Hi, for our science-toy range I'd like a self-balancing unicycle robot kit. It's for children of eight and up who like to build something and then watch it do a trick. It should have a face, stand on one wheel, work two legs as if it pedals, and travel by itself along a string or round the rim of a stand that comes in the box. The string is the 1 to 1.5 mm cord people have at home. We plan on 100,000 a year, made under contract and sold under our name.

The robot can be up to 125 mm tall and must fit a 100 mm square seen from above. On its stand it can be up to 180 mm tall, with a foot no wider than 105 mm, and the whole set with cells should stay under 200 g. It runs on 3 V from ordinary household cells, with a motor rated at 1.4 W, for at least an hour on a set. Half a minute after switching on it should be ready to set down, and it should creep, under 100 mm/s, so that you can see the legs work. It's for indoor use. It will fall over many times a session and children will grab the wheel while it runs; neither may break it. IEC 62115 applies: no getting at the cells without a tool. Lid, legs and small parts should stay on under a 50 N pull. At home it has to go together with a cross-head screwdriver and bare hands, no glue and no soldering.

The contract factory is a normal toy maker: all sorts of plastics moulding, printing and spraying, presses, a toolroom, an electronics line and a sewing room. Its suppliers do castings, turned parts, springs, gears, circuit boards, motors and packaging.

The designer's answer:

**What it takes to stay up**

I take 164 g for the robot, its centre of mass 66 mm above the contact point, and a tipping inertia of 8e-4 kg m². The toppling moment is 0.164 × 9.81 × 0.066 = 0.106 N m times the sine of the lean.

One way is a sensor, a controller and a reaction wheel. A 3 V motor of 1.4 W stalls at about 1.4 A × 2.7 mN m/A = 3.8 mN m, which catches a lean of only 2 degrees, and only in one plane. The other way is a top: a flywheel on an upright shaft, which holds in every direction without electronics. I choose the top.

A top stands above 2 × √(0.106 × 8e-4) / J. Two steel rings, 61 mm outside, 48 mm inside and 2.5 mm thick, weigh 44 g and give 3.3e-5 kg m²; with their carrier, 3.6e-5. That makes 512 rad/s, or 4,900 rpm. I expect to run at 8,000 rpm, 1.6 times as much. A single ring would need about 8,000 rpm and leave no margin. Rings of acetal would need more than the motor's 10,000 rpm.

**Stacking the head**

The motor stands shaft down over the flywheel, and the fork hangs below. With the motor under the flywheel, the heaviest part would sit a can's length, 25 mm, higher. Shaft down, the same shaft end also reaches the gears.

Two AAA cells lie fore and aft beside the motor. Upright, they would use up the height: the deck is 75 mm above the wheel's lowest point, and 44.3 mm of cell with 5.4 mm of spring reaches 125 mm before any lid. AA cells would add about 23 g and could take the set past 200 g.

A drum 72 mm across encloses the flywheel. Four open arches in its skirt let the child see the flywheel's edge.

**Keeping the flywheel true through falls**

The motor's own bushes carry the flywheel. The carrier's hub sleeves the 2 mm shaft from 0.6 mm under the motor's nose down through a collar in the drum's floor, with about 0.25 mm of air all round. A side blow closes that gap before it can bend the shaft far.

Falling over from upright ends at about √(2 × 0.106 / 8e-4) = 16 rad/s. The flywheel holds 0.030 N m s, so it twists its carrier with 0.49 N m. Six gussets above and six below the web take this to the hub. Alone, the 2 mm shaft would then see 620 MPa, so the collar's share has to be worked out and the shaft's steel chosen to suit. I estimate that the lip touches the floor, 1.5 mm below, at 0.7 N m. That has to be tested.

**One motor, 8,000 rpm and a creeping wheel**

A second motor for the wheel would add 17 g and share the same cells. Instead, a 10-tooth pinion on the flywheel's shaft drives a 30-tooth crown gear. Two more 10-to-30 steps follow, then 10 to 66 on the wheel: 178 to 1, all module 0.5. The wheel turns at 45 rpm and rolls on a radius of 14.9 mm, which gives 70 mm/s.

The wheel needs 10 mN m at most, or 0.06 mN m at the motor before losses. At 0.35 A the motor gives 0.95 mN m and drag takes about 0.55, so 0.4 is left for the gears.

The gears between the motor's pinion and the wheel are acetal and turn on fixed 2 × 18 mm steel pins.

**When a child grabs the wheel**

The flywheel stores 12.6 J. Without a slipping link, even the motor's stall torque would put 3.8 × 27 = 103 mN m on the last pinion, or 41 N on a tooth that meets its mate over 1.4 mm. That is near 200 MPa, far beyond acetal. So the last gear is two pieces: two sprung fingers ratchet over a notched hub at about 7.5 mN m, either way. Tooth force stays at 3 N, about 14 MPa, and the wheel slips at about 50 mN m.

**Rim, string and groove**

The wheel's V groove is 1 mm wide at the bottom and 6 mm at the mouth, so it takes the cord as well as the stand's 3.2 mm bead. The wheel is two pressed mouldings parted at the groove's bottom; in one piece, the groove would need slides.

The stand is an open cone. Its windows are formed where core and cavity meet, so it needs no slides either.

**Legs that turn without jamming**

Crank, shin, thigh and fork form a four-bar linkage. From hip to ankle is 19.9 to 27.9 mm over a turn, and the links of 17 and 16 mm reach 33, so the leg never locks straight. The knee works between 74 and 115 degrees. Its lug passes the thigh's notch only with the leg folded shut, so it can't come apart in running. The shin's rounded lower end reaches at most 12 mm below the axle, and the rim's top lies at 14.2.

Pedalling legs take turns, so the right crank goes in half a turn round from the left. With both cranks pointing the same way, the legs would rise and fall together.

**Current, wires and switch**

The circuit is one loop: cells, resettable fuse, switch, motor, with a capacitor across the motor. The fuse holds 0.4 A and trips at 0.8 A. The start takes up to 1.4 A and stays over 0.8 A for some 9 s, which should be too short to trip it. Contacts, fuse, motor and four wires are soldered into a harness before they go into the housing, and no wire crosses a moving joint.

The switch lever's cam presses a bronze leaf on to a contact, and a sprung ball snaps it to either end. Guards beside the plus contacts keep a reversed cell off them.

**Choosing processes for 100,000 a year**

All plastic pieces are injection moulded. Shells, legs and wheel are ABS, mostly with walls of 1.2 to 1.8 mm and drafted sides. Gears (apart from the wheel's own teeth), cranks, switch lever and flywheel carrier are acetal, because they slide or flex. Most pressed pegs and shafts sit on small crush ribs in a clear bore, so that moulding tolerance doesn't decide the grip.

The rings are stamped, bore and rim in one stroke, so that they run true. Contacts are stamped phosphor bronze and springs are coiled. Motor, cells, fuse, capacitor, steel pins, detent ball, screws and brass insert are bought.

**Factory first, then the kitchen table**

The factory lays the harness into the housing, fits switch and turret, and presses on flywheel and pinion. It also presses on the goggles, joins the wheel's halves and presses the steel pins into the left fork half.

At home the child slips on the gears and the wheel, pushes in the left crank, closes the fork with two quarter-turn pins, pushes in the right crank, and hangs the legs under pressed caps. Then the drum is screwed to the fork and the head to the drum. The cells go in last. The lid slides back 1.3 mm, which takes its eight toes under ledges of the housing, and a captive screw locks it.

**Check against the brief**

- Robot height: met, 111 mm of the 125 allowed, to the top of the turret's pin.
- 100 mm square: met, 86 mm over the side ears and 82 mm from eyes to lever at mid-swing.
- On the stand: met, 159 mm high against 180, foot 94 mm against 105.
- Set under 200 g: to be weighed. The pieces add up to about 180 g, of which the robot is 164 g.
- 3 V and 1.4 W: met, two 1.5 V cells in series and a motor rated at 1.4 W.
- One hour: to be tested. With 0.7 Ah usable, 0.35 A gives two hours.
- Ready in 30 s: to be tested; estimated at 15 s.
- Under 100 mm/s: met, 70 mm/s, and 88 mm/s even at the motor's 10,000 rpm.
- Cord of 1 to 1.5 mm: the groove fits; the ride is to be tested.
- Falls and a held wheel: to be tested.
- IEC 62115: to be tested. The lid needs a screwdriver, but it must also stay shut after drops and pulls.
- 50 N pull: to be tested. Leg caps, cranks and goggles hold by friction alone, and I estimate that the middle of the lid's side lifts 1.3 mm. A friction fit that holds 50 N takes about as much push. If a child can't manage that, caps and cranks need a snap; if the lid lets go, its sides need stiffening.
- Screwdriver and hands: met for tools, with five cross-head screws and no glue or solder at home; the push needed for cranks and caps is to be tested.
- 100,000 a year: not shown yet. The processes suit it, but mould cavities and cycle times have to be worked out; the lock pins alone come to 300,000.

Some weak spots remain. The flywheel isn't balanced on a machine, so expect a slight buzz. It has no brake and coasts after switching off. A crank also fits half a turn wrong, which makes the legs move together. That is still open: crank ends and wheel bore must get one flat instead of two, so that the cranks fit only half a turn apart.

One weak spot is only partly cured. On cells run down to 2.4 V a stalled motor draws 1.1 A. A fuse that trips at 1 A would barely catch that, and below about 2.1 V it would let the motor go on heating. The one that trips at 0.8 A works down to about 1.7 V. But it holds only 0.4 A, and less when warm, against 0.35 A in running. Before release it has to be tested that it doesn't trip during the start or in an hour's warm running, and that a motor stalled on nearly empty cells, which still won't trip it, doesn't overheat.

design.py (build123d, millimetres) builds the pieces and their assembly, and ends with product, the parts list, where each made piece names the folder of its shop programs. Its other words: bodies: what moves as one, the first standing still; joins: how the copies of a body hold; joints: a tree, each at 0 in the pose drawn; holds_by: the pair that keeps a setting, or hand, or load; lifts_off: kept on by its weight, or free to be pulled out; flexible: thin and springy; stops: copies that meet at the end of a range; loops: pins that close a linkage; couples: gears, screws, belts and cables; followers: pushed along until they touch; springs: their two ends; cables: drawn only; order: each copy with the way it comes from, and how far; show: about six seconds of the product at work; planet: wheels on a carrier; limbs: a latch, tab or flap that bends as part of its piece; yearly: how many are made in a year; spec: the ratings, loads, sizes and flows of such a product; turn: leaves its place by turning; drives: what moves each axis; balances: it walks, flies, swims or balances. Part 1 of 3:

FILE: design.py
"""A gyro toy that pedals along a string or round the rim of its stand."""

from math import acos, atan2, cos, degrees, hypot, pi, radians, sin, tan

from build123d import *


# ---------------------------------------------------------------- all mouldings
DRAFT, PIVOT_DRAFT = 0.7, 0.55
WALL = 1.3
RIB = 1.2
PLAY = 0.25  # on the diameter of a plastic pivot
PRESS = 0.04  # a light fit: a lock pin in its slit eye, a spigot in the drum, and half as much on a crank's flats
CRUSH = 0.2  # the ribs that grip a pressed peg or shaft are tight by twice the moulding tolerance
PEG_SEAT, SHAFT_SEAT = (0.5, 4, 0.8), (0.1, 6, 0.5)  # the bore's clearance between the ribs, their number and their diameter
LEAD = 0.3  # lead-in chamfers
GATE_WELL, GATE_WELL_RIM, GATE_WELL_DRAFT = 0.5, 0.3, 20  # a pin gate on a face that seats or runs is sunk so deep
SCREW_D, SCREW_LENGTH, SCREW_HEAD_D, SCREW_HEAD_H = 2, 6, 3.8, 1.6  # tapping screws
PILOT_D, CLEAR_D, BOSS_D = 1.6, 2.3, 4.4

# ---------------------------------------------------------------- stand
TRACK_R, BEAD_R, STAND_H = 36.6, 1.6, 51.5
CONE_FOOT_R, LIP_H = 42.1, 2.4
FOOT_R, FOOT_H, FOOT_ROUND = 47, 6, 3.4
WINDOWS, WINDOW_W, WINDOW_SILL, WINDOW_TOP = 8, 20.4, 9.2, 38
WINDOW_LOW_CORNER, WINDOW_HIGH_CORNER = (5, 5.9), (4.4, 5)
PEAK_W, PEAK_TOP, PEAK_PROUD = 26.4, 21, 1.2
STAND_TURN = 4.5

# ---------------------------------------------------------------- wheel, cranks and legs; z is the way along the axle
WHEEL_R, WHEEL_HALF = 17.5, 3.6
GROOVE_R, GROOVE_FLOOR, GROOVE_MOUTH = 13.6, 0.5, 3  # half widths; takes the stand's bead or a 1 mm string
DISH_R, DISH_MOUTH_R, DISH_STEP = 12.2, 15.2, 2.3
RIM_GEAR_W, RIM_GEAR_BORE = 1.7, 28.6
HUB_D, HUB_HALF = 5.8, 5.1
WHEEL_PEGS, WHEEL_PEG_R, WHEEL_PEG_D, WHEEL_PEG_H = 4, 8, 2.4, 2.8
AXLE_D, AXLE_END_D, AXLE_FLATS = 3.6, 3.4, 2.5
CRANK_R, CRANK_ANGLE = 4, 135
CRANK_D, CRANK_IN, CRANK_OUT, CRANK_DIMPLE = 12, 12.1, 14.3, (4.2, 0.8)
ANKLE_D, ANKLE_PEG_D, ANKLE_CAP = 4.4, 2, (5.8, 2)
HIP, HIP_BOSS_D, HIP_ROOM_D = (6.5, 23), 9, 5.6
HIP_D, HIP_PEG_D, HIP_CAP = 5.8, 3, (8.7, 3)
CAP_PEG_LENGTH = 5.5
END_PLAY = 0.2
SHIN_LENGTH, SHIN_IN, SHIN_OUT, SHIN_TOP_R = 17, 14.5, 19.5, 6
SHIN_CORNERS = [(-10.2, 13.6), (-5.3, 5.4, 9), (-4.9, -8, 3), (1.6, -7.2, 3), (7.8, 3.8, 4), (-2, 12.6)]  # from the ankle: x, y, radius
SHIN_HOLLOW_R = 0.5  # in the corners of its hollow
THIGH_LENGTH, THIGH_IN, THIGH_OUT = 16, 19.7, 24
THIGH_HIP_R, THIGH_KNEE_R, THIGH_ARCH_R, THIGH_EDGE = 6.4, 5.8, 20, 0.9
KNEE_D, KNEE_LUG_W, KNEE_LUG_REACH, KNEE_LUG_T = 5.6, 2, 1.1, 1.3

# ---------------------------------------------------------------- gears
MODULE, PRESSURE_ANGLE, SHIFT, BACKLASH = 0.5, 20, 0.3, 0.1  # the backlash comes off the wheels' teeth
PINION_TEETH, GEAR_TEETH, CROWN_TEETH, RIM_TEETH = 10, 30, 30, 66
GEAR_W, PINION_W, GEAR_GAP = 1.7, 2, 0.4
CROWN_HEIGHT, LAST_GEAR_ANGLE = 29.5, 75.5
CROWN_IN_R, CROWN_OUT_R, CROWN_TIP, CROWN_ROOT, CROWN_WEB, CROWN_BACKLASH = 7.2, 8.3, 2.2, 3.5, 1.1, 0.12
CROWN_D, MOTOR_PINION_W, MOTOR_PINION_FLOOR = 16.8, 4.5, 0.9
MOTOR_PINION_BORE = 1.95  # as toy pinions for a 2 mm shaft have it; the gear's tool holds it to 0.02
ROD_D, ROD_LENGTH, ROD_START, ROD_ROOM = 2, 18, -12, 0.7  # ISO 2338 pins, which may be 0.5 longer
GEAR_PLAY, GEAR_FLOAT = 0.1, 0.15  # on the diameter and along the rod; the contact ratio stays over 1.15
SAFETY_PINION_W, CLUTCH_HUB_R, CLUTCH_ROOM_R, CLUTCH_DEPTH, CLUTCH_PRELOAD = 1.8, 2.9, 5.6, 0.25, 0.05
FINGER_R, FINGER_T, FINGER_ROOT_X, FINGER_BLEND, FINGER_NOSE_W, NOSE_BLEND = 3.9, 0.9, 1.5, 0.35, 1.3, 0.5
NOSE_ANGLE, NOSE_ROOM, CLUTCH_RAMP = -360 / PINION_TEETH, 26, 36  # degrees; each nose lies one notch past the gear's middle

# ---------------------------------------------------------------- fork; x is rearward, y up from the axle, z along the axle
FORK_TOP, CASE_BOTTOM, CASE_OUT, CASE_EDGE, FORK_SEAM = 39, 19, -12.7, 0.8, 2.6
BARREL_X, BARREL_Y, BARREL_D, BARREL_BORE = 19.5, 22.5, 9, 6.6
BULGE_AT, GEAR_ROOM_R = (-9.5, 21), 8.3
LEFT_CHEEK_IN, LEFT_CHEEK_OUT, CHEEK_IN, CHEEK_OUT = -6.3, -8.5, 5.3, 7.1
CHEEK_STEP = (23.5, 26.5)
SPINE_W, SPINE_OUT = 8.2, 8.8
AXLE_BOSS_D = 6.2
ROD_BOSS_IN, ROD_BOSS_OUT, THRUST_PAD_R, PINION_GAP_W = (-9.8, 4.2), 7.8, 4.2, 10
FORK_SCREWS, FORK_SCREW_DEPTH = [(-5, -10.5), (-5, 10.5)], 5.4  # in the head's x and y

# ---------------------------------------------------------------- quarter-turn lock pins
LOCK_D, LOCK_RAMP = 3.6, 0.3
LOCK_GRIP = CHEEK_OUT - CASE_OUT
LOCK_HEAD_D, LOCK_HEAD_H, LOCK_TAB_H, LOCK_TAB_T, LOCK_TAB_EDGE = 7.6, 1.3, 6.4, 2.4, 0.5
LOCK_BAR, LOCK_BAR_T, LOCK_BAR_H = 6, 1.8, 2.2

# ---------------------------------------------------------------- drum; heights in the head count from the top of the deck
DRUM_R, SKIRT_R, DRUM_WALL = 36, 35.5, 1.7
SEAM_Z, FLOOR_Z, SKIRT_Z = -6, -18.5, -23
FLUTES, FLUTE_W, FLUTE_TOP_W, FLUTE_H, FLUTE_DEPTH, SLOT_IN_R = 16, 4, 3.6, 10.3, 0.8, 33
COLLAR_PLAY, FORK_SEAT_H = 0.5, 2
SPIGOTS, SPIGOT_W, SPIGOT_H = 6, 1.6, 1.8
FLOOR_PAD_R, FLOOR_PAD_T, FLOOR_RIBS_Y, FLOOR_RIB_H = (13.5, 16.5), 2.4, (6.5, 17), 3.5
PEG_EAR, PEG_EAR_D, PEG_CUP_D, PEG_CUP_H = (30, -23.8), 3.8, 5.2, 4.7
EAR_PEG_D, EAR_PEG_H = 2.2, 2.8
SCREW_EAR, SCREW_EAR_D, SCREW_CUP_D, SCREW_CUP_H, EAR_NECK = (39, 4.5), 6, 7.6, 5.6, 4

# ---------------------------------------------------------------- flywheel
RING_D, RING_BORE, RING_T, RINGS, RING_Z = 61, 48, 2.5, 2, -14.5
CARRIER_LIP_R, CARRIER_HUB_D, HUB_GAP = 26, 6.6, 0.6  # the gap is under the motor's nose
GUSSET_OVER, GUSSET_UNDER = (16.5, 6), (22.6, 5.5)  # reach, and height at the hub from the rings' top
RING_PLAY, RING_RIBS, RING_RIB_D, RING_CRUSH = 0.5, 6, 1, 0.3
CLAMP_SCREWS, CLAMP_SCREW_R, CLAMP_BORE, CLAMP_GAP = 3, 20.8, 34, 0.2
LIGHT_HOLES, LIGHT_HOLE_R, LIGHT_HOLE_D = 6, 11, 8

# ---------------------------------------------------------------- upper housing
BOX_HALF, BOX_FRONT, BOX_REAR, BOX_H, CHANNEL_HALF = 29, -32.5, 33.5, 13, 11
NOTCH_X, NOTCH_W, NOTCH_H, GUSSET_X = 21.4, 4, 1.2, 19.2
POCKET_OUT, POCKET_Y, POCKET_H, VEE_Y, VEE_W, VEE_Z = 34.1, (-1, 11.3), 12, 4.8, 3.6, 4.3
SOCKET_D, SOCKET_BORE, SOCKET_H = 28, 25.2, 20.5
SOCKET_JOINT_W = 7  # where its wall merges with a bay's
MOTOR_D, MOTOR_FLATS, MOTOR_H, MOTOR_NOSE, MOTOR_TAIL = 20.1, 15.1, 25, (6.15, 1.7), (10, 2.3)  # size 130
SHAFT_D, SHAFT_LENGTH, MOTOR_PLAY, MOTOR_RIB_H, MOTOR_BEAD_D = 2, 23, 0.15, 14, 1
TERMINAL_X, TERMINAL_Z, TERMINAL = 4, 23, (1.6, 3, 0.3)
CELL_D, CELL_LENGTH, CELL_NUB = 10.3, 44.3, (3.7, 1.2)  # AAA, IEC LR03
CELL_X, CELL_Z, CRADLE_Y, CRADLE_D, CELL_LIFT, POLE_GUARD = 20, 6.2, 15, 10.6, 0.4, 0.5
SPRING_WIRE, SPRING_D, SPRING_COILS, SPRING_FREE, SPRING_FITTED = 0.5, 5.8, 4, 9.2, 5.4  # 4 N, and 3 N on the shortest cell
SADDLE_Z, SADDLE_T, SADDLE_CHEEK, CHEEK_PROUD = 14.2, 1.5, (8.2, 0.8), 0.5
WIRE_D, WIRE_NOTCH_W, WIRE_Z, WIRE_Y = 1, 2, 4, (-27.6, 28.6)
FUSE, FUSE_AT, FUSE_PITCH, LEAD_D = (7.6, 3, 7.4), (-23.7, 30.4), 5.1, 0.5
CAPACITOR_D, CAPACITOR_T, CAPACITOR_AT = 4, 2, (0, 11, 25.5)
LID_SCREW_Y, INSERT_Z, INSERT_D, INSERT_LENGTH, INSERT_BOSS_D = -29.3, 5.6, 3, 4, 5.8  # an M2 heat-set insert
LID_SCREW_LENGTH, LID_SCREW_THREAD, LID_SCREW_NECK_D, LID_SCREW_HEAD = 8, 3, 1.5, (3.5, 1.3)  # a captive M2 screw
TURRET_SCREW, TURRET_LUG_Y, TURRET_LUG_W = (-7.2, 8), (27, 31.6), 4.2  # x and z in the rear wall

# ---------------------------------------------------------------- turret
TURRET_FOOT, TURRET_H, TURRET_WALL = 11.3, 29.5, 1.3
CROWN_BOSS_D, CROWN_BOSS_H, PRESS_HOLE_D = 16.4, 2, 2.6
COLUMN_Y, COLUMN_D = -20.5, 10.1
SHOULDER_HALF, SHOULDER_Y = 7.9, -14.4
COLUMN_SLIT_Y, HOOD_SLIT_Y, HOOD_SLIT_TOP = (-17, -14.6), (9.6, 11), 21.7
HOOD_HALF, HOOD_BACK = 10.5, [(21.8, TURRET_H), (28.3, 21.3), (28.8, 16.5), (31.7, 12.8), (31.8, TURRET_FOOT)]

# ---------------------------------------------------------------- lid
LID_HALF, LID_TOP, LID_SKIRT, LID_WALL, LID_PLAY, HUMP_R = 30.4, 16, 0.7, 1.2, 0.3, 11.3
BRIDGE_HALF, BRIDGE_Y, BRIDGE_TOP = 16, (-27.4, -7.4), 16.5
GRIP_X, GRIP_Y, GRIP_TOP, GRIP_T = 5.8, (SHOULDER_Y - 2, -7.8), 28.3, 1.7
LUG_OUT, LUG_Y, LUG_TOP = 32, (0.7, 7), 15
LID_EDGE, BRIDGE_BLEND = 0.4, 4
LID_SLIDE, LID_NOTCH_HALF = 1.3, 27  # it slides back to lock, and is cut away by as much behind the eyes
TOE_Z, TOE_LENGTH, TOE_PLAY, TOE_LEG = (8, 10), 1.2, 0.1, 2.2
FRONT_LEG_X, FRONT_TOE_X, FRONT_TOE_Y = (23.4, 27.5), (25.1, 27.4), -27.5
SIDE_TOE_X, REAR_TOES_X, REAR_TOE_Y = (30.5, LUG_OUT), [(12.7, 17), (23, 27.5)], 32
LID_TAB_W, LID_TAB_Z, KEEPER_D, TAB_FOOT_X = 21.2, 8.8, 1.7, (1.3, 2.7)

# ---------------------------------------------------------------- goggles; z is forward from their back
EYE_X, EYE_Z, EYE_R, EYE_RIM = 16.5, 11.9, 10.3, 1.6
BEZEL_R, BEZEL_H, LENS_R, LENS_H, PUPIL_R, PUPIL_H = 9.2, 3.7, 7, 2.9, 5.2, 4.5
NOSE_HALF, NOSE_BOTTOM, NOSE_TOP, NOSE_ARCH, RIDGE_HALF, RIDGE_H = 11, -9.4, 0.6, 2.1, 2.8, 2.6
RIVETS, RIVET_D = [(4.7, -4.3), (7.4, -7)], 2
FACE_PEG_D, FACE_PEG_LENGTH, FACE_PEG_DROP, FACE_BOSS_W = 2.8, 3, 5, 5.4

# ---------------------------------------------------------------- contacts and switch
STRIP_W, STRIP_T, LEAF_T, STRIP_R, TAG_HOLE_D, TAG_HOLE_AT = 5, 0.25, 0.2, 0.5, 1.5, 1.3
CLIP_FREE, FOOT_FREE, LEAF_FREE, ANVIL_FREE = 4, -4, 8, 20  # degrees that each spring is bent further than it sits
CONTACT_TAG, CLIP_LEG, PLUS_LEG, MINUS_TONGUE, TONGUE_W = 3, 3, 10.5, 1.5, 4.7
BARB_AT, BARB_LENGTH, BARB_H = 0.5, 1.8, 0.5  # up the clip's short leg
BLADE_TAG, BLADE_FOOT, BLADE_SLOT, BLADE_SLOT_H = 6.5, 4, 2.6, 4.5
LEAF_Y, LEAF_LEAN, LEAF_LENGTH, ANVIL_NOSE, ANVIL_ANGLE = 18.8, 5, 19.5, 3.6, 45
LEVER_Z, LEVER_LENGTH, LEVER_W, LEVER_R, LEVER_ANGLE, LEVER_SWING = 17.5, 17, 6, 2.8, 32, 60
CAM_ON, CAM_OFF, TRUNNION_D, TRUNNION_LENGTH = 5, 3.3, 3.4, 1.8  # the contacts overtravel 0.8 and open 0.9
FIN_T, FIN_FLANK_R, FIN_OFFSET, FIN_SPREAD, FIN_TIP_R = 1.4, 6.5, 4.6, 70, 0.3  # the detent's flanks rise at 32 degrees
BALL_D, GUIDE_H, GUIDE_SLOT_Z = 4, 12, 10.5
DETENT_WIRE, DETENT_D, DETENT_COILS, DETENT_FREE = 0.45, 3.8, 10, 13.4  # 3.5 N at rest and 5.5 N over the fin's tip: 3 N at the lever's end

# ---------------------------------------------------------------- the sizes that follow
X_PLANE = Plane.YZ  # sketched in y and z, extruded along x
Y_PLANE = Plane.XZ  # sketched in x and z, extruded forward


def polar(radius, angle, centre=(0, 0)):
    return centre[0] + radius * cos(radians(angle)), centre[1] + radius * sin(radians(angle))


def heading(start, end):
    return degrees(atan2(end[1] - start[1], end[0] - start[0]))


def meet(a, from_a, b, from_b):
    """The point at those distances from a and b that lies left of the way from a to b."""
    span = hypot(b[0] - a[0], b[1] - a[1])
    return polar(from_a, heading(a, b) + degrees(acos((from_a**2 + span**2 - from_b**2) / (2 * from_a * span))), a)


def lean(height, draft=DRAFT):
    """What the draft takes off a face of that height."""
    return abs(height) * tan(radians(draft))


def mesh_phase(centre, teeth, phase, other, other_teeth):
    """The turn of the other gear at which its gaps take this gear's teeth."""
    line = heading(centre, other)
    return line + 180 + (line - phase) * teeth / other_teeth + 180 / other_teeth


def strip_path(start, angle, moves, thickness):
    """The middle of a bent strip as (from, to, arc's middle or None); moves are lengths and, between them, bends to the left."""
    path, here, radius = [], start, STRIP_R + thickness / 2
    for k, move in enumerate(moves):
        if k % 2 == 0:
            path.append((here, polar(move, angle, here), None))
        else:
            side = 90 if move > 0 else -90
            centre = polar(radius, angle + side, here)
            path.append((here, polar(radius, angle - side + move, centre), polar(radius, angle - side + move / 2, centre)))
            angle += move
        here = path[-1][1]
    return path


FLANK = atan2(GROOVE_MOUTH - GROOVE_FLOOR, WHEEL_R - GROOVE_R)
BEAD_FROM_AXLE = GROOVE_R - GROOVE_FLOOR / tan(FLANK) + BEAD_R / sin(FLANK)
ROLLING_R = BEAD_FROM_AXLE - BEAD_R * sin(FLANK)
AXLE_Z = STAND_H - BEAD_R + BEAD_FROM_AXLE
DECK_Z = AXLE_Z + FORK_TOP - FLOOR_Z

ANKLE = polar(CRANK_R, CRANK_ANGLE)
KNEE = meet(ANKLE, SHIN_LENGTH, HIP, THIGH_LENGTH)
SHIN_KNEE = (KNEE[0] - ANKLE[0], KNEE[1] - ANKLE[1])
LUG_ANGLE, THIGH_ANGLE = heading(KNEE, ANKLE), heading(KNEE, HIP)
RIGHT_ANKLE = polar(CRANK_R, CRANK_ANGLE + 180)  # the right crank stands half a turn round from the left, so that the legs take turns
RIGHT_KNEE = meet(RIGHT_ANKLE, SHIN_LENGTH, HIP, THIGH_LENGTH)
RIGHT_LUG_ANGLE, RIGHT_THIGH_ANGLE = heading(RIGHT_KNEE, RIGHT_ANKLE), heading(RIGHT_KNEE, HIP)

GEAR_CENTRES = MODULE * (PINION_TEETH + GEAR_TEETH) / 2
CROWN_AT = (0, CROWN_HEIGHT)
LAST_AT = polar(MODULE * (PINION_TEETH + RIM_TEETH) / 2, LAST_GEAR_ANGLE)
MIDDLE_AT = meet(LAST_AT, GEAR_CENTRES, CROWN_AT, GEAR_CENTRES)
RODS = [CROWN_AT, MIDDLE_AT, LAST_AT]
LAST_Z = -WHEEL_HALF - RIM_GEAR_W - GEAR_GAP  # where each double gear's wheel meets its pinion
MIDDLE_Z = LAST_Z - PINION_W
LAST_PHASE = mesh_phase((0, 0), RIM_TEETH, CRANK_ANGLE, LAST_AT, PINION_TEETH)
MIDDLE_PHASE = mesh_phase(LAST_AT, GEAR_TEETH, LAST_PHASE, MIDDLE_AT, PINION_TEETH)
CROWN_PHASE = mesh_phase(MIDDLE_AT, GEAR_TEETH, MIDDLE_PHASE, CROWN_AT, PINION_TEETH)
PINION_PHASE = 180 + (CROWN_PHASE - 90) * CROWN_TEETH / PINION_TEETH + 180 / PINION_TEETH
REDUCTION = CROWN_TEETH * GEAR_TEETH**2 * RIM_TEETH / PINION_TEETH**4  # 178 to 1
FLANGE_GATE = ((WHEEL_PEG_R, 0), 1.2)  # each sunk gate's place and diameter
SAFETY_GEAR_GATE = ((0, CLUTCH_ROOM_R), 1)  # outside the pad that the gear runs against
SAFETY_PINION_GATE = (polar(ROD_D, 180 / PINION_TEETH), 0.7)
BARRELS = [(-BARREL_X, BARREL_Y), (BARREL_X, BARREL_Y)]
CATCH_Z = TURRET_H - LOCK_GRIP
LEDGE_Z = TOE_Z[1] + TOE_PLAY
RING_TOP = RING_Z + RINGS * RING_T
CARRIER_HUB = (MOTOR_PINION_W - SHAFT_LENGTH - RING_TOP, -MOTOR_NOSE[1] - HUB_GAP - RING_TOP)  # its ends from the rings' top

# Each strip starts at its solder tag: (start, direction, moves, thickness).
CLIP_START = (-SADDLE_T / 2 - STRIP_T - STRIP_R - CONTACT_TAG, -CLIP_LEG - 2 * STRIP_R - STRIP_T / 2)
CLIP = [CONTACT_TAG, 90, CLIP_LEG, -90, SADDLE_T - 2 * STRIP_R, -90]
PLUS_PATH = (CLIP_START, 0, [*CLIP, PLUS_LEG], STRIP_T)
MINUS_PATH = (CLIP_START, 0, [*CLIP, SADDLE_Z - CELL_Z - 2 * STRIP_R - STRIP_T / 2, 90, MINUS_TONGUE], STRIP_T)
PLATE_Y = (CELL_LENGTH + SPRING_FITTED) / 2
SADDLE_Y = PLATE_Y + STRIP_T + SADDLE_T / 2
BLADE_BASE, BLADE_RISE = BLADE_SLOT - 2 * (STRIP_R + STRIP_T), STRIP_R + STRIP_T
LEAF_PATH = ((LEAF_Y + BLADE_SLOT - LEAF_T / 2, STRIP_R + LEAF_T + BLADE_TAG), -90, [BLADE_TAG, -90, BLADE_SLOT - 2 * (STRIP_R + LEAF_T), -90, BLADE_FOOT, -LEAF_LEAN, LEAF_LENGTH], LEAF_T)
LEAF_ROOT = strip_path(*LEAF_PATH)[-1][0]
ANVIL_Y = LEAF_Y - RIB - BLADE_SLOT


def leaf_y(z):
    return LEAF_ROOT[0] + (z - LEAF_ROOT[1]) * tan(radians(LEAF_LEAN))


ANVIL_START = (ANVIL_Y + STRIP_T / 2, BLADE_RISE + BLADE_TAG)
ANVIL_TIP = strip_path(ANVIL_START, -90, [BLADE_TAG, 90, BLADE_BASE, 90, 0, -ANVIL_ANGLE, ANVIL_NOSE], STRIP_T)[-1][1]
ANVIL_STEM = (ANVIL_TIP[0] + (LEAF_T + STRIP_T * cos(radians(ANVIL_ANGLE))) / 2 - leaf_y(ANVIL_TIP[1])) / tan(radians(LEAF_LEAN))  # up to where its nose meets the leaf
ANVIL_PATH = (ANVIL_START, -90, [BLADE_TAG, 90, BLADE_BASE, 90, ANVIL_STEM, -ANVIL_ANGLE, ANVIL_NOSE], STRIP_T)
LEVER_AT = (leaf_y(LEVER_Z) + (CAM_ON + LEAF_T / 2) / cos(radians(LEAF_LEAN)), LEVER_Z)
BEARING_X = (LEVER_W / 2 + END_PLAY, LEVER_W / 2 + TRUNNION_LENGTH)
FIN_ANGLE = 270 - LEVER_ANGLE + LEVER_SWING / 2  # the fin points straight down at half swing
FLANK_CENTRE = polar(FIN_OFFSET, FIN_SPREAD + LEVER_SWING / 2)  # at rest: below the pivot, and to its side
BALL_Z = LEVER_Z - FLANK_CENTRE[0] - ((FIN_FLANK_R + BALL_D / 2) ** 2 - FLANK_CENTRE[1] ** 2) ** 0.5
DETENT_FITTED = BALL_Z - ((BALL_D / 2) ** 2 - (DETENT_D / 2 - DETENT_WIRE) ** 2) ** 0.5


# ================================================================ features
def pad(plan, z0, z1, mode=Mode.ADD, draft=DRAFT, plane=Plane.XY):
    """Extrudes a sketch from z0 to z1; its sides lean in by the draft on the way."""
    way = plane.z_dir * (1 if z1 > z0 else -1)
    for face in (plane.offset(z0).location * plan).faces():
        solid = Solid.extrude(face, way * abs(z1 - z0))
        sides = [f for f in solid.faces() if abs(f.normal_at().dot(way)) < 0.5]
        add(solid.draft(sides, Plane(face.center(), z_dir=way), draft) if draft else solid, mode=mode)


def post(at, d, z0, z1, mode=Mode.ADD, draft=DRAFT, plane=Plane.XY):
    """A round boss or cored hole, d across at z0."""
    with BuildSketch() as plan, Locations(at):
        Circle(d / 2)
    pad(plan.sketch, z0, z1, mode, draft, plane)


def block(xs, ys, z0, z1, mode=Mode.ADD, draft=DRAFT, plane=Plane.XY):
    """A rib, wall or pocket between two x and two y at z0."""
    with BuildSketch() as plan, Locations((sum(xs) / 2, sum(ys) / 2)):
        Rectangle(abs(xs[1] - xs[0]), abs(ys[1] - ys[0]))
    pad(plan.sketch, z0, z1, mode, draft, plane)


def outline(corners):
    """A sketch through corners (x, y), rounded where they are (x, y, radius)."""
    with BuildSketch() as plan:
        with BuildLine():
            Polyline([c[:2] for c in corners], close=True)
        make_face()
        for x, y, radius in (c for c in corners if len(c) > 2 and c[2]):
            fillet(plan.vertices().sort_by_distance((x, y, 0))[0], radius)
    return plan.sketch


def turned(corners, mode=Mode.ADD, at=(0, 0), plane=Plane.XY):
    """Revolves a section of (radius, z) corners about the plane's normal."""
    with BuildPart() as body:
        revolve(Plane.XZ.location * outline(corners), Axis.Z)
    add(plane.location * Pos(*at) * body.part, mode=mode)


def peg(at, d, z0, z1, draft=0):
    """A peg or journal, d across at half its length, its end at z1 chamfered. Pegs that are pressed in have no draft."""
    taper, back = lean(z1 - z0, draft) / 2, z1 - LEAD if z1 > z0 else z1 + LEAD
    turned([(0, z0), (d / 2 + taper, z0), (d / 2 - taper, back), (d / 2 - taper - LEAD, z1), (0, z1)], at=at)


def bore(at, d, z0, z1, plane=Plane.XY, lead=LEAD, draft=0):
    """A cored hole, d across at half its length, its mouth at z0 chamfered."""
    taper, inside = lean(z1 - z0, draft) / 2, z0 + lead if z1 > z0 else z0 - lead
    turned([(0, z0), (d / 2 + taper + lead, z0), (d / 2 + taper, inside), (d / 2 - taper, z1), (0, z1)], Mode.SUBTRACT, at, plane)


def crush_ribs(d, angles, rib_d=SHAFT_SEAT[2]):
    """The plan of the ribs that a peg or shaft of d crushes."""
    with BuildSketch() as plan, Locations([polar((d - CRUSH + rib_d) / 2, angle) for angle in angles]):
        Circle(rib_d / 2)
    return plan.sketch


def seat_room(d, z0, z1, seat, draft=0):
    """A bore that is clear of a peg or shaft of d. Only its ribs grip: they have no draft, and room to spread."""
    play, count, rib_d = seat
    with BuildPart() as room:
        post((0, 0), d + play + 2 * lean(z1 - z0, draft), z0, z1, draft=draft)
        pad(crush_ribs(d, [90 + k * 360 / count for k in range(count)], rib_d), z0, z1, Mode.SUBTRACT, 0)
    return room.part


def ribbed_bore(at, d, z0, z1, seat=PEG_SEAT, draft=0, plane=Plane.XY):
    """The seat of a peg or shaft that is pressed in at z0; its mouth and ribs are chamfered."""
    lead = CRUSH + seat[0] / 2 + lean(z1 - z0, draft) + 0.1
    inside = z0 + lead if z1 > z0 else z0 - lead
    add(plane.location * Pos(*at) * seat_room(d, z0, z1, seat, draft), mode=Mode.SUBTRACT)
    turned([(0, z0), (d / 2 - CRUSH + lead, z0), (d / 2 - CRUSH, inside), (0, inside)], Mode.SUBTRACT, at, plane)


def pivot_hole(at, journal_d, z0, z1):
    bore(at, journal_d + PLAY, z0, z1, draft=PIVOT_DRAFT)


def gear_bore(z0, z1):
    """A gear runs free on its rod, which comes in at z0."""
    bore((0, 0), ROD_D + GEAR_PLAY, z0, z1, lead=0.2)


def pilot_hole(at, z0, z1, plane=Plane.XY):
    """For a tapping screw that comes in at z0."""
    bore(at, PILOT_D, z0, z1, plane, 0.2, PIVOT_DRAFT)


def gate_well(at, gate_d, face):
    """The gate's scar lies below the face, which looks toward -z."""
    post(at, gate_d + 2 * GATE_WELL_RIM, face, face + GATE_WELL, Mode.SUBTRACT, GATE_WELL_DRAFT)


def sides(pair):
    """A pair of x on the right, and its mirror image on the left."""
    return [pair, (-pair[0], -pair[1])]


def both(point):
    return [(-point[0], point[1]), point]


def keyhole(at, angle, grips=False):
    """The hole of a lock pin, with the slot that its bar passes. The far hole and its two ribs grip the shank, so that the pin stays turned."""
    ribs = crush_ribs(LOCK_D, (angle - 90, angle + 90))
    with BuildSketch() as plan, Locations(at):
        Circle((LOCK_D - PRESS if grips else LOCK_D + END_PLAY) / 2)
        Rectangle(LOCK_BAR + PLAY, LOCK_BAR_T + PLAY, rotation=angle)
        if grips:
            add(ribs, mode=Mode.SUBTRACT)
    return plan.sketch


def tooth_half_angle(teeth, shift, radius):
    """Half the angle that an involute tooth takes at that radius, in radians."""
    nominal = radians(PRESSURE_ANGLE)
    here = acos(min(MODULE * teeth / 2 * cos(nominal) / radius, 1))
    thinning = 0 if teeth == PINION_TEETH else BACKLASH
    return (pi / 2 + 2 * shift * tan(nominal) - thinning / MODULE) / teeth + tan(nominal) - nominal - tan(here) + here


def gear_outline(teeth):
    """Involute spur teeth; pinions are shifted out, and their wheels in by as much."""
    shift = SHIFT if teeth == PINION_TEETH else -SHIFT
    root, tip = MODULE * (teeth / 2 - 1.25 + shift), MODULE * (teeth / 2 + 1 + shift)
    start = max(root, MODULE * teeth / 2 * cos(radians(PRESSURE_ANGLE)))

    def spot(tooth, side, radius):
        return polar(radius, tooth * 360 / teeth + side * degrees(tooth_half_angle(teeth, shift, radius)))

    with BuildLine() as tooth:
        for side in (-1, 1):
            ThreePointArc([spot(0, side, r) for r in (start, (start + tip) / 2, tip)])
            if start > root:
                Line(spot(0, side, root), spot(0, side, start))
        Line(spot(0, -1, tip), spot(0, 1, tip))
        Line(spot(0, 1, root), spot(1, -1, root))
    return Face(Wire([edge.rotate(Axis.Z, k * 360 / teeth) for k in range(teeth) for edge in tooth.edges()]))


def bent_strip(path):
    """A strip along its path in y and z, centred on x = 0, with a hole for the wire in its tag."""
    with BuildPart() as strip:
        with BuildLine(X_PLANE) as middle:
            for start, end, via in strip_path(*path):
                ThreePointArc(start, via, end) if via else Line(start, end)
        with BuildSketch(Plane((0, *path[0]), x_dir=(1, 0, 0), z_dir=(0, *polar(1, path[1])))):
            Rectangle(STRIP_W, path[3])
        sweep(path=middle.wire())
        tag = Plane((0, *polar(TAG_HOLE_AT, path[1], path[0])), x_dir=(1, 0, 0), z_dir=(0, *polar(1, path[1] + 90)))
        post((0, 0), TAG_HOLE_D, -STRIP_T, STRIP_T, Mode.SUBTRACT, 0, tag)
    return strip.part


# ================================================================ stand
def stand_cone(z):
    """The outside radius of the stand's wall."""
    return CONE_FOOT_R + (TRACK_R + BEAD_R - CONE_FOOT_R) * (z - FOOT_H) / (STAND_H - BEAD_R - FOOT_H)


def stand_windows():
    """What the cavity and what the core takes out of the windows. They meet on a steep cone that crosses the wall at the windows' sides."""
    half, (low_x, low_z), (high_x, high_z) = WINDOW_W / 2, WINDOW_LOW_CORNER, WINDOW_HIGH_CORNER
    low, high = WINDOW_SILL + low_z, WINDOW_TOP - high_z
    middle, side = (low + high) / 2, lean(high - low)
    meeting = [(0, 0), *((stand_cone(middle) - WALL / 2 + way * lean(middle - z), z) for way, z in ((1, 0), (-1, STAND_H))), (0, STAND_H)]
    open_above = [(half - low_x, WINDOW_SILL), (half - side, low), (half - side + lean(WINDOW_TOP - low), WINDOW_TOP)]
    open_below = [(half + 0.1 + lean(high - WINDOW_SILL), WINDOW_SILL), (half + 0.1, high), (half - high_x, WINDOW_TOP)]
    halves = []
    for right, mode in ((open_above, Mode.SUBTRACT), (open_below, Mode.INTERSECT)):
        with BuildPart() as windows:
            for k in range(WINDOWS):
                pad(outline(right + [(-x, z) for x, z in reversed(right)]), TRACK_R - BEAD_R, FOOT_R, draft=0, plane=X_PLANE.rotated((0, 0, k * 360 / WINDOWS)))
            turned(meeting, mode)
        halves.append(windows.part)
    return halves


def make_stand():
    bead_z, lip_z, foot_in, windows = STAND_H - BEAD_R, STAND_H - LIP_H, FOOT_H - WALL, stand_windows()
    with BuildPart() as stand:
        # raised triangles at the feet of the pillars
        for k in range(WINDOWS):
            pad(outline([(-PEAK_W / 2, FOOT_H), (PEAK_W / 2, FOOT_H), (0, PEAK_TOP, 1)]), TRACK_R, FOOT_R, draft=0, plane=X_PLANE.rotated((0, 0, (k + 0.5) * 360 / WINDOWS)))
        turned([(stand_cone(z) + out, z) for z, out in ((FOOT_H, -1), (FOOT_H, PEAK_PROUD), (PEAK_TOP, PEAK_PROUD), (PEAK_TOP, -1))], Mode.INTERSECT)
        # cone, foot and the bead that the wheel runs on
        with BuildSketch(Plane.XZ) as section:
            add(outline([(FOOT_R, 0), (FOOT_R - 0.2, FOOT_H, FOOT_ROUND), (CONE_FOOT_R, FOOT_H), (TRACK_R + BEAD_R, bead_z), (TRACK_R - BEAD_R, bead_z), (TRACK_R - BEAD_R, lip_z),
                         (stand_cone(lip_z) - WALL, lip_z, 0.5), (stand_cone(foot_in) - WALL, foot_in, 0.8), (FOOT_R - 0.2 - WALL, foot_in, FOOT_ROUND - WALL), (FOOT_R - WALL, 0)]))
            with BuildLine():
                ThreePointArc((TRACK_R - BEAD_R, bead_z), (TRACK_R, STAND_H), (TRACK_R + BEAD_R, bead_z))
                Line((TRACK_R - BEAD_R, bead_z), (TRACK_R + BEAD_R, bead_z))
            make_face()
        revolve(section.sketch, Axis.Z)
        for half in windows:
            add(half, mode=Mode.SUBTRACT)
    return stand.part


# ================================================================ wheel and cranks
def axle_section(d, flats):
    with BuildSketch() as plan:
        Circle(d / 2)
        Rectangle(2 * d, flats, mode=Mode.INTERSECT)
    return plan.sketch


def wheel_pegs():
    return [polar(WHEEL_PEG_R, (k + 0.5) * 360 / WHEEL_PEGS) for k in range(WHEEL_PEGS)]


def make_toothed_wheel():
    back = -WHEEL_HALF - RIM_GEAR_W
    with BuildPart() as wheel:
        pad(gear_outline(RIM_TEETH), back, -WHEEL_HALF, draft=0)
        turned([(0, 0), (GROOVE_R, 0), (GROOVE_R, -GROOVE_FLOOR), (WHEEL_R, -GROOVE_MOUTH), (WHEEL_R, -WHEEL_HALF), (0, -WHEEL_HALF)])
        turned([(0, back), (RIM_GEAR_BORE / 2, back), (RIM_GEAR_BORE / 2 - 0.1, -WHEEL_HALF), (DISH_R - 1, -RIB), (0, -RIB)], Mode.SUBTRACT)
        for end in (-HUB_HALF, HUB_HALF):
            post((0, 0), HUB_D, 0, end)
        for at in wheel_pegs():
            peg(at, WHEEL_PEG_D, 0, WHEEL_PEG_H)
        with BuildSketch() as seat:  # the cranks are pressed lightly into a ribbed bore, whose flats carry the torque
            add(axle_section(AXLE_END_D - PRESS / 2, AXLE_FLATS - PRESS / 2))
            add(crush_ribs(AXLE_END_D, (0, 180)), mode=Mode.SUBTRACT)
            add(crush_ribs(AXLE_FLATS, (90, 270)), mode=Mode.SUBTRACT)
        pad(seat.sketch, -HUB_HALF, HUB_HALF, Mode.SUBTRACT, draft=0)
    return wheel.part


def make_wheel_flange():
    with BuildPart() as flange:
        turned([(0, 0), (GROOVE_R, 0), (GROOVE_R, GROOVE_FLOOR), (WHEEL_R, GROOVE_MOUTH), (WHEEL_R, WHEEL_HALF, 0.3), (DISH_MOUTH_R, WHEEL_HALF), (DISH_R, DISH_STEP), (DISH_R - 0.2, RIB), (0, RIB)])
        for at in wheel_pegs():
            post(at, WHEEL_PEG_D + PEG_SEAT[0] + 2, RIB, WHEEL_PEG_H)
            ribbed_bore(at, WHEEL_PEG_D, 0, WHEEL_PEG_H)
        bore((0, 0), HUB_D + END_PLAY, 0, RIB)
        gate_well(*FLANGE_GATE, 0)
    return flange.part


def make_crank():
    pin, end = (CRANK_R, 0), SHIN_OUT + END_PLAY
    with BuildPart() as crank:
        post(pin, CRANK_D, CRANK_IN, CRANK_OUT)
        peg(pin, ANKLE_D, CRANK_OUT, end, PIVOT_DRAFT)
        post((0, 0), AXLE_D + lean(CRANK_IN - HUB_HALF, PIVOT_DRAFT), CRANK_IN, HUB_HALF, draft=PIVOT_DRAFT)
        pad(axle_section(AXLE_END_D, AXLE_FLATS), HUB_HALF, 2 * LEAD, draft=0)
        pad(axle_section(AXLE_END_D, AXLE_FLATS), 2 * LEAD, LEAD, draft=45)
        post(pin, CRANK_DIMPLE[0], CRANK_IN, CRANK_IN + CRANK_DIMPLE[1], Mode.SUBTRACT)
        ribbed_bore(pin, ANKLE_PEG_D, end, CRANK_IN)
    return crank.part


def domed_cap(head, peg_d):
    d, height = head
    with BuildPart() as cap:
        with BuildSketch(Plane.XZ) as section:
            with BuildLine():
                Polyline((0, height), (0, 0), (d / 2, 0), (d / 2, 0.6))
                TangentArc((0, height), (d / 2, 0.6), tangent=(1, 0))
            make_face()
        revolve(section.sketch, Axis.Z)
        peg((0, 0), peg_d, 0, -CAP_PEG_LENGTH)
    return cap.part


def make_ankle_cap():
    return domed_cap(ANKLE_CAP, ANKLE_PEG_D)


def make_hip_cap():
    return domed_cap(HIP_CAP, HIP_PEG_D)


# ================================================================ legs
def knee_lug(grow=0):
    """The plan of the lug on the knee pin, which points at the ankle."""
    with BuildSketch() as plan, Locations(Location(SHIN_KNEE, LUG_ANGLE)):
        Rectangle(KNEE_D / 2 + KNEE_LUG_REACH + grow, KNEE_LUG_W + 2 * grow, align=(Align.MIN, Align.CENTER))
    return plan.sketch


def lug_window():
    """The steel that forms the lug's underside passes here."""
    with BuildSketch() as plan:
        add(knee_lug(0.15))
        with Locations(SHIN_KNEE):
            Circle(KNEE_D / 2 - 0.1, mode=Mode.SUBTRACT)
    return plan.sketch


def make_right_shin():
    """Its origin is the ankle, on its inner face."""
    thick, lug_z = SHIN_OUT - SHIN_IN, THIGH_OUT + END_PLAY - SHIN_IN
    with BuildPart() as shin:
        with BuildSketch() as plan:
            add(outline(SHIN_CORNERS))
            with Locations(SHIN_KNEE):
                Circle(SHIN_TOP_R)
            fillet([v for v in plan.vertices() if abs(hypot(v.X - SHIN_KNEE[0], v.Y - SHIN_KNEE[1]) - SHIN_TOP_R) < 0.01 and v.Y < SHIN_KNEE[1] - 1], SHIN_TOP_R)
        pad(plan.sketch, 0, thick)
        fillet(shin.edges().group_by(Axis.Z)[-1], 0.5)
        with BuildSketch() as hollow:  # cored from the inner side
            add(plan.sketch)
            offset(amount=-WALL)
            Circle(ANKLE_D / 2 + WALL, mode=Mode.SUBTRACT)
            Rectangle(4 * SHIN_TOP_R, RIB, mode=Mode.SUBTRACT)
            for amount in (-SHIN_HOLLOW_R, SHIN_HOLLOW_R):  # the ankle's boss blends into both walls
                offset(amount=amount)
        pad(hollow.sketch, 0, thick - WALL, Mode.SUBTRACT)
        peg(SHIN_KNEE, KNEE_D, thick, lug_z + KNEE_LUG_T, PIVOT_DRAFT)
        pad(knee_lug(), lug_z, lug_z + KNEE_LUG_T - LEAD, draft=0)
        pad(lug_window(), thick - WALL, thick, Mode.SUBTRACT, draft=0)
        post(SHIN_KNEE, KNEE_D - 2 * RIB, thick - WALL, lug_z, Mode.SUBTRACT)
        pivot_hole((0, 0), ANKLE_D, 0, thick)
    return shin.part


def make_right_thigh():
    """Its origin is the knee, on its inner face, and the hip lies on +x."""
    thick, knee, hip = THIGH_OUT - THIGH_IN, (0, 0), (THIGH_LENGTH, 0)
    arch = meet(hip, THIGH_ARCH_R - THIGH_HIP_R, knee, THIGH_ARCH_R - THIGH_KNEE_R)
    under = -degrees(acos((THIGH_KNEE_R - THIGH_HIP_R) / THIGH_LENGTH))
    with BuildPart() as thigh:
        with BuildSketch() as plan:
            with BuildLine():
                knee_top, hip_top = (polar(THIGH_ARCH_R, heading(arch, end), arch) for end in (knee, hip))
                knee_low, hip_low = polar(THIGH_KNEE_R, under), polar(THIGH_HIP_R, under, hip)
                ThreePointArc(knee_top, polar(THIGH_ARCH_R, 90, arch), hip_top)
                ThreePointArc(hip_top, polar(THIGH_HIP_R, 0, hip), hip_low)
                Line(hip_low, knee_low)
                ThreePointArc(knee_low, polar(THIGH_KNEE_R, 180), knee_top)
            make_face()
        pad(plan.sketch, 0, thick)
        chamfer(thigh.edges().group_by(Axis.Z)[-1], THIGH_EDGE)
        with BuildSketch() as hollow:  # cored from the inner side
            add(plan.sketch)
            offset(amount=-1.5 * RIB)
            with Locations(knee, hip):
                Circle(THIGH_HIP_R - RIB, mode=Mode.SUBTRACT)
        pad(hollow.sketch, 0, thick - WALL, Mode.SUBTRACT)
        pivot_hole(hip, HIP_D, 0, thick)
        pivot_hole(knee, KNEE_D, 0, thick)
        # the shin's lug passes this notch only when the leg is folded shut
        block((0, KNEE_D / 2 + KNEE_LUG_REACH + PLAY), (-KNEE_LUG_W / 2 - PLAY, KNEE_LUG_W / 2 + PLAY), 0, thick, Mode.SUBTRACT)
    return thigh.part


def mirrored(right):
    with BuildPart() as left:
        add(right)
        mirror(about=Plane.XY, mode=Mode.REPLACE)
    return left.part


def make_left_shin():
    return mirrored(make_right_shin())


def make_left_thigh():
    return mirrored(make_right_thigh())


# ================================================================ gears
def make_motor_pinion():
    """It is pressed on until the shaft bottoms in it, at z = 0, and so pushes the flywheel to its place."""
    with BuildPart() as pinion:
        pad(gear_outline(PINION_TEETH), -MOTOR_PINION_FLOOR, MOTOR_PINION_W, draft=0)
        bore((0, 0), MOTOR_PINION_BORE, MOTOR_PINION_W, 0, lead=2 * LEAD)  # the wide chamfer clears the gate's scar on the flywheel's hub
    return pinion.part


def make_double_gear():
    with BuildPart() as gear:
        pad(gear_outline(GEAR_TEETH), 0, -GEAR_W, draft=0)
        pad(gear_outline(PINION_TEETH), 0, PINION_W, draft=0)
        gear_bore(-GEAR_W, PINION_W)
    return gear.part


def clutch_nose(tip, angle):
    """A blunt point that looks at the axis from that angle, with its stem out to a finger."""
    half, stem = FINGER_NOSE_W / 2, FINGER_R + FINGER_T / 2
    shoulder = tip + half * tan(radians(CLUTCH_RAMP))
    return Rot(0, 0, angle) * outline([(tip, 0), (shoulder, -half), (stem, -half), (stem, half), (shoulder, half)])


def sector(inner, outer, start, end):
    with BuildSketch() as plan:
        with BuildLine():
            for radius in (inner, outer):
                CenterArc((0, 0), radius, start, end - start)
            for angle in (start, end):
                Line(polar(inner, angle), polar(outer, angle))
        make_face()
    return plan.sketch


def make_safety_pinion():
    """It drives the wheel. Its hub has a notch behind each tooth, by which the safety gear turns it."""
    with BuildPart() as pinion:
        with BuildSketch() as hub:
            Circle(CLUTCH_HUB_R)
            for k in range(PINION_TEETH):
                add(clutch_nose(CLUTCH_HUB_R - CLUTCH_DEPTH, k * 360 / PINION_TEETH), mode=Mode.SUBTRACT)
        pad(hub.sketch, 0, -GEAR_W, draft=0)
        pad(gear_outline(PINION_TEETH), 0, SAFETY_PINION_W, draft=0)
        gear_bore(-GEAR_W, SAFETY_PINION_W)
        gate_well(*SAFETY_PINION_GATE, -GEAR_W)
    return pinion.part


def make_safety_gear():
    """Its bore rides on the pinion's hub. Two curved fingers, mirror images, catch in the notches and ratchet either way at 7.5 mN m when the wheel is held."""
    tip, half = CLUTCH_HUB_R - CLUTCH_DEPTH - CLUTCH_PRELOAD, FINGER_NOSE_W / 2
    with BuildSketch() as finger:
        Circle(FINGER_R + FINGER_T)
        Circle(FINGER_R, mode=Mode.SUBTRACT)
        with Locations(Location(polar(half, NOSE_ANGLE - 90), NOSE_ANGLE)):
            Rectangle(2 * CLUTCH_ROOM_R, CLUTCH_ROOM_R, align=(Align.CENTER, Align.MIN), mode=Mode.INTERSECT)
        add(clutch_nose(tip, NOSE_ANGLE))
    with BuildSketch() as window:
        add(sector(ROD_D / 2, CLUTCH_ROOM_R, NOSE_ANGLE - NOSE_ROOM, 90))
        Rectangle(FINGER_ROOT_X, CLUTCH_ROOM_R, align=Align.MIN, mode=Mode.SUBTRACT)
        add(finger.sketch, mode=Mode.SUBTRACT)
        fillet(window.vertices().filter_by(lambda v: v.Y > CLUTCH_HUB_R), FINGER_BLEND)
        fillet(window.vertices().sort_by_distance((*polar(half, NOSE_ANGLE + 90, polar(FINGER_R, NOSE_ANGLE)), 0))[0], NOSE_BLEND)
        mirror(about=Plane.YZ)
    with BuildPart() as gear:
        with BuildSketch() as plan:
            add(gear_outline(GEAR_TEETH))
            Circle(CLUTCH_HUB_R + GEAR_PLAY / 2, mode=Mode.SUBTRACT)
            add(window.sketch, mode=Mode.SUBTRACT)
            for nose in (NOSE_ANGLE, 180 - NOSE_ANGLE):
                add(clutch_nose(tip, nose))
        pad(plan.sketch, 0, -GEAR_W, draft=0)
        gate_well(*SAFETY_GEAR_GATE, -GEAR_W)
    return gear.part


def crown_section(radius):
    """At each radius a crown tooth is the rack that the pinion rolls on there."""
    rolling = radius * PINION_TEETH / CROWN_TEETH
    slope = tan(acos(MODULE * PINION_TEETH / 2 * cos(radians(PRESSURE_ANGLE)) / rolling))
    half = rolling * (pi / PINION_TEETH - tooth_half_angle(PINION_TEETH, SHIFT, rolling)) - CROWN_BACKLASH / 2
    right = [(half + (depth - rolling) * slope, -depth) for depth in (CROWN_ROOT, CROWN_TIP)]
    return X_PLANE.offset(radius).location * outline(right + [(-y, z) for y, z in reversed(right)])

def make_crown_gear():
    """z = 0 is the motor's axis."""
    back, end = -CROWN_ROOT - CROWN_WEB, MIDDLE_Z - PINION_W
    with BuildPart() as crown:
        tooth = loft([crown_section(CROWN_IN_R), crown_section(CROWN_OUT_R)], ruled=True, mode=Mode.PRIVATE)
        post((0, 0), CROWN_D, back, -CROWN_ROOT, draft=0)
        with PolarLocations(0, CROWN_TEETH):
            add(tooth)
        post((0, 0), ROD_D + 2, -CROWN_ROOT, -CROWN_TIP)
        pad(gear_outline(PINION_TEETH), back, end, draft=0)
        gear_bore(end, -CROWN_TIP)
    return crown.part


# ================================================================ fork
def case_plan(inset=0, top=FORK_TOP):
    """The gear case between the barrels, with the bulge round the middle gear."""
    with BuildSketch() as plan:
        add(outline([(-BARREL_X + inset, CASE_BOTTOM + inset), (BARREL_X - inset, CASE_BOTTOM + inset), (BARREL_X - inset, top - inset), (-BARREL_X + inset, top - inset)]))
        with Locations(Location(((BULGE_AT[0] + MIDDLE_AT[0]) / 2, (BULGE_AT[1] + MIDDLE_AT[1]) / 2), heading(BULGE_AT, MIDDLE_AT))):
            SlotCenterToCenter(hypot(BULGE_AT[0] - MIDDLE_AT[0], BULGE_AT[1] - MIDDLE_AT[1]), 2 * (GEAR_ROOM_R + RIB + 0.2 - inset))
    return plan.sketch


def cheek_plan(top):
    """From under the front barrel down to the axle; its rear edge is upright."""
    toe = polar(AXLE_BOSS_D / 2, 225)
    with BuildSketch() as plan:
        add(outline([polar(BARREL_D / 2 - LEAD, 245, BARRELS[0]), toe, (0, 0), (AXLE_BOSS_D / 2, 0), (AXLE_BOSS_D / 2, top), (-BARREL_X, top)]))
        Circle(AXLE_BOSS_D / 2)
    return plan.sketch


def hip_boss(root, way):
    """The thigh turns on its journal, and the cap is pressed into its end."""
    shoulder, end = way * (THIGH_IN - END_PLAY), way * (THIGH_OUT + END_PLAY)
    post(HIP, HIP_BOSS_D, root, shoulder)
    peg(HIP, HIP_D, shoulder, end, PIVOT_DRAFT)
    post(HIP, HIP_ROOM_D, root, shoulder - way * WALL, Mode.SUBTRACT)
    ribbed_bore(HIP, HIP_PEG_D, end, shoulder - way * WALL, draft=PIVOT_DRAFT)


def make_left_fork():
    """The gear case with both barrels and the left cheek. It is widest at the cheek's inner face."""
    floor, wide, thrust = CASE_OUT + WALL, LEFT_CHEEK_IN, LAST_Z - GEAR_W - GEAR_FLOAT
    with BuildPart() as fork:
        pad(case_plan(top=FORK_TOP + 1), wide, CASE_OUT)
        fillet(fork.edges().group_by(Axis.Z)[0], CASE_EDGE)
        block((-BARREL_X, BARREL_X), (CASE_BOTTOM, FORK_TOP + 1), wide, FORK_SEAM)
        split(bisect_by=Plane.ZX.offset(FORK_TOP), keep=Keep.BOTTOM)
        pad(cheek_plan(CASE_BOTTOM + 0.6), wide, LEFT_CHEEK_OUT)
        post(LAST_AT, 2 * (GEAR_ROOM_R + RIB), wide, MIDDLE_Z - WALL)
        for at in RODS:
            post(at, BOSS_D + 0.4, wide, ROD_START - RIB)
        for end in (-CHEEK_IN, END_PLAY - CRANK_IN):
            post((0, 0), AXLE_BOSS_D, wide, end)
        for at in BARRELS:
            for end in (CASE_OUT, FORK_SEAM):
                post(at, BARREL_D, wide, end)
        hip_boss(wide, -1)
        # the room for the gears, and the gap that the motor's pinion comes in by
        with BuildSketch() as room:
            add(case_plan(RIB))
            with Locations(BARRELS):
                Circle(BARREL_D / 2 + 0.1, mode=Mode.SUBTRACT)
            with Locations(LAST_AT):
                Circle(BOSS_D / 2, mode=Mode.SUBTRACT)
            with Locations(MIDDLE_AT):
                Circle(GEAR_ROOM_R + 0.1)
        pad(room.sketch, FORK_SEAM, floor, Mode.SUBTRACT)
        block((-PINION_GAP_W / 2, PINION_GAP_W / 2), (CROWN_HEIGHT, FORK_TOP + 1), FORK_SEAM, -CROWN_ROOT - 2, Mode.SUBTRACT)
        with BuildSketch() as pocket, Locations(LAST_AT):  # the safety gear's, with a pad that its hub runs against
            Circle(GEAR_ROOM_R + 0.1)
            Circle(THRUST_PAD_R, mode=Mode.SUBTRACT)
        pad(pocket.sketch, FORK_SEAM, MIDDLE_Z - 0.1, Mode.SUBTRACT)
        post(LAST_AT, 2 * THRUST_PAD_R + 1, FORK_SEAM, thrust, Mode.SUBTRACT)
        for at in (CROWN_AT, MIDDLE_AT):
            post(at, BOSS_D, floor, ROD_BOSS_IN[0])
        for at, mouth in zip(RODS, (ROD_BOSS_IN[0], ROD_BOSS_IN[0], thrust)):  # the rods are pressed home and stand still
            ribbed_bore(at, ROD_D, mouth, ROD_START)
        for at in BARRELS:
            post(at, BARREL_BORE, FORK_SEAM, floor, Mode.SUBTRACT)
            pad(keyhole(at, 0, grips=True), floor, CASE_OUT, Mode.SUBTRACT, draft=0)
        for z, x in FORK_SCREWS:
            block((x - BOSS_D / 2, x + BOSS_D / 2), (FORK_TOP - FORK_SCREW_DEPTH - 1, FORK_TOP - 0.5), floor, z + BOSS_D / 2)
            pilot_hole((z, x), FORK_TOP, FORK_TOP - FORK_SCREW_DEPTH, Plane.ZX)
        pivot_hole((0, 0), AXLE_D, END_PLAY - CRANK_IN, -CHEEK_IN)
    return fork.part


def spine_groove():
    """The hollow of the right half's spine; the motor's pinion turns in its top."""
    with BuildPart() as groove:
        block((-SPINE_W / 2 + WALL, SPINE_W / 2 - WALL), (AXLE_BOSS_D / 2 + 1, FORK_TOP + 1), FORK_SEAM, SPINE_OUT - WALL)
    return groove.part


def behind_cheek(shift=0):
    """The room between the right cheek and the wheel, which slopes in to the cover; with a shift, all that lies inside their outer face."""
    low, high = (y + shift / 3 for y in CHEEK_STEP)
    cheek, cover = CHEEK_IN + shift, FORK_SEAM + min(shift, WALL)
    with BuildPart() as room:
        pad(outline([(-WHEEL_R, 0), (FORK_TOP + 1, 0), (FORK_TOP + 1, cover), (high, cover, 2), (low, cheek, 2), (-WHEEL_R, cheek)]), -3 * BARREL_X, 3 * BARREL_X, draft=0, plane=X_PLANE)
    return room.part


def make_right_fork():
    """The gear case's cover with the right cheek."""
    rod_end = ROD_START + ROD_LENGTH + ROD_ROOM
    mouths = (GEAR_FLOAT - CROWN_TIP, 2 * LEAD - CROWN_TIP, ROD_BOSS_IN[1])
    with BuildPart() as fork:
        with BuildSketch() as plan:
            add(cheek_plan(BARREL_Y))
            add(outline([(-BARREL_X, CASE_BOTTOM), (LAST_AT[0] - 3, CASE_BOTTOM), (LAST_AT[0], CASE_BOTTOM - 2.5), (BARREL_X, CASE_BOTTOM), (BARREL_X, FORK_TOP), (-BARREL_X, FORK_TOP)]))
        pad(plan.sketch, FORK_SEAM, CHEEK_OUT, draft=0)
        add(behind_cheek(CHEEK_OUT - CHEEK_IN), mode=Mode.INTERSECT)
        with BuildPart() as spine:
            block((-SPINE_W / 2, SPINE_W / 2), (0, FORK_TOP), FORK_SEAM, SPINE_OUT)
            fillet(spine.edges().group_by(Axis.Z)[-1].filter_by(Axis.Y), WALL)
        add(behind_cheek(), mode=Mode.SUBTRACT)
        post((0, 0), AXLE_BOSS_D, CHEEK_IN, CRANK_IN - END_PLAY)
        add(spine_groove(), mode=Mode.SUBTRACT)
        for at, mouth in zip(RODS, mouths):
            for end in (ROD_BOSS_OUT, mouth):
                post(at, BOSS_D, CHEEK_OUT, end)
        hip_boss(FORK_SEAM, 1)
        post(LAST_AT, ROD_D + 1, ROD_BOSS_IN[1], FORK_SEAM, Mode.SUBTRACT, draft=0)
        # the crown runs against its boss; half sleeves reach past crown and wheel to the other two gears
        for at, past, root, gear in ((MIDDLE_AT, CROWN_AT, mouths[1], LAST_Z), (LAST_AT, (0, 0), mouths[2], LAST_Z + SAFETY_PINION_W)):
            away = heading(past, at)
            pad(Pos(*at) * sector((ROD_D + GEAR_PLAY) / 2, BOSS_D / 2 - 0.15, away - 90, away + 90), root, gear + GEAR_FLOAT)
        for at, mouth in zip(RODS, mouths):  # the bores close on the rods' ends
            bore(at, ROD_D + GEAR_PLAY / 2 + lean(rod_end - mouth, PIVOT_DRAFT), mouth, rod_end, lead=0.2, draft=PIVOT_DRAFT)
        for at in BARRELS:
            post(at, BARREL_D - 2 * lean(FORK_SEAM - LEFT_CHEEK_IN), FORK_SEAM, CHEEK_OUT)
            pad(keyhole(at, 0), FORK_SEAM, CHEEK_OUT, Mode.SUBTRACT)
        for x in (-1, 1):  # two pegs in the case's top corners locate the cover
            peg((x * (BARREL_X - 2 * RIB), FORK_TOP - 2 * RIB), 2 * RIB - 0.1, FORK_SEAM, FORK_SEAM - 2)
        pivot_hole((0, 0), AXLE_D, CRANK_IN - END_PLAY, CHEEK_IN)
    return fork.part
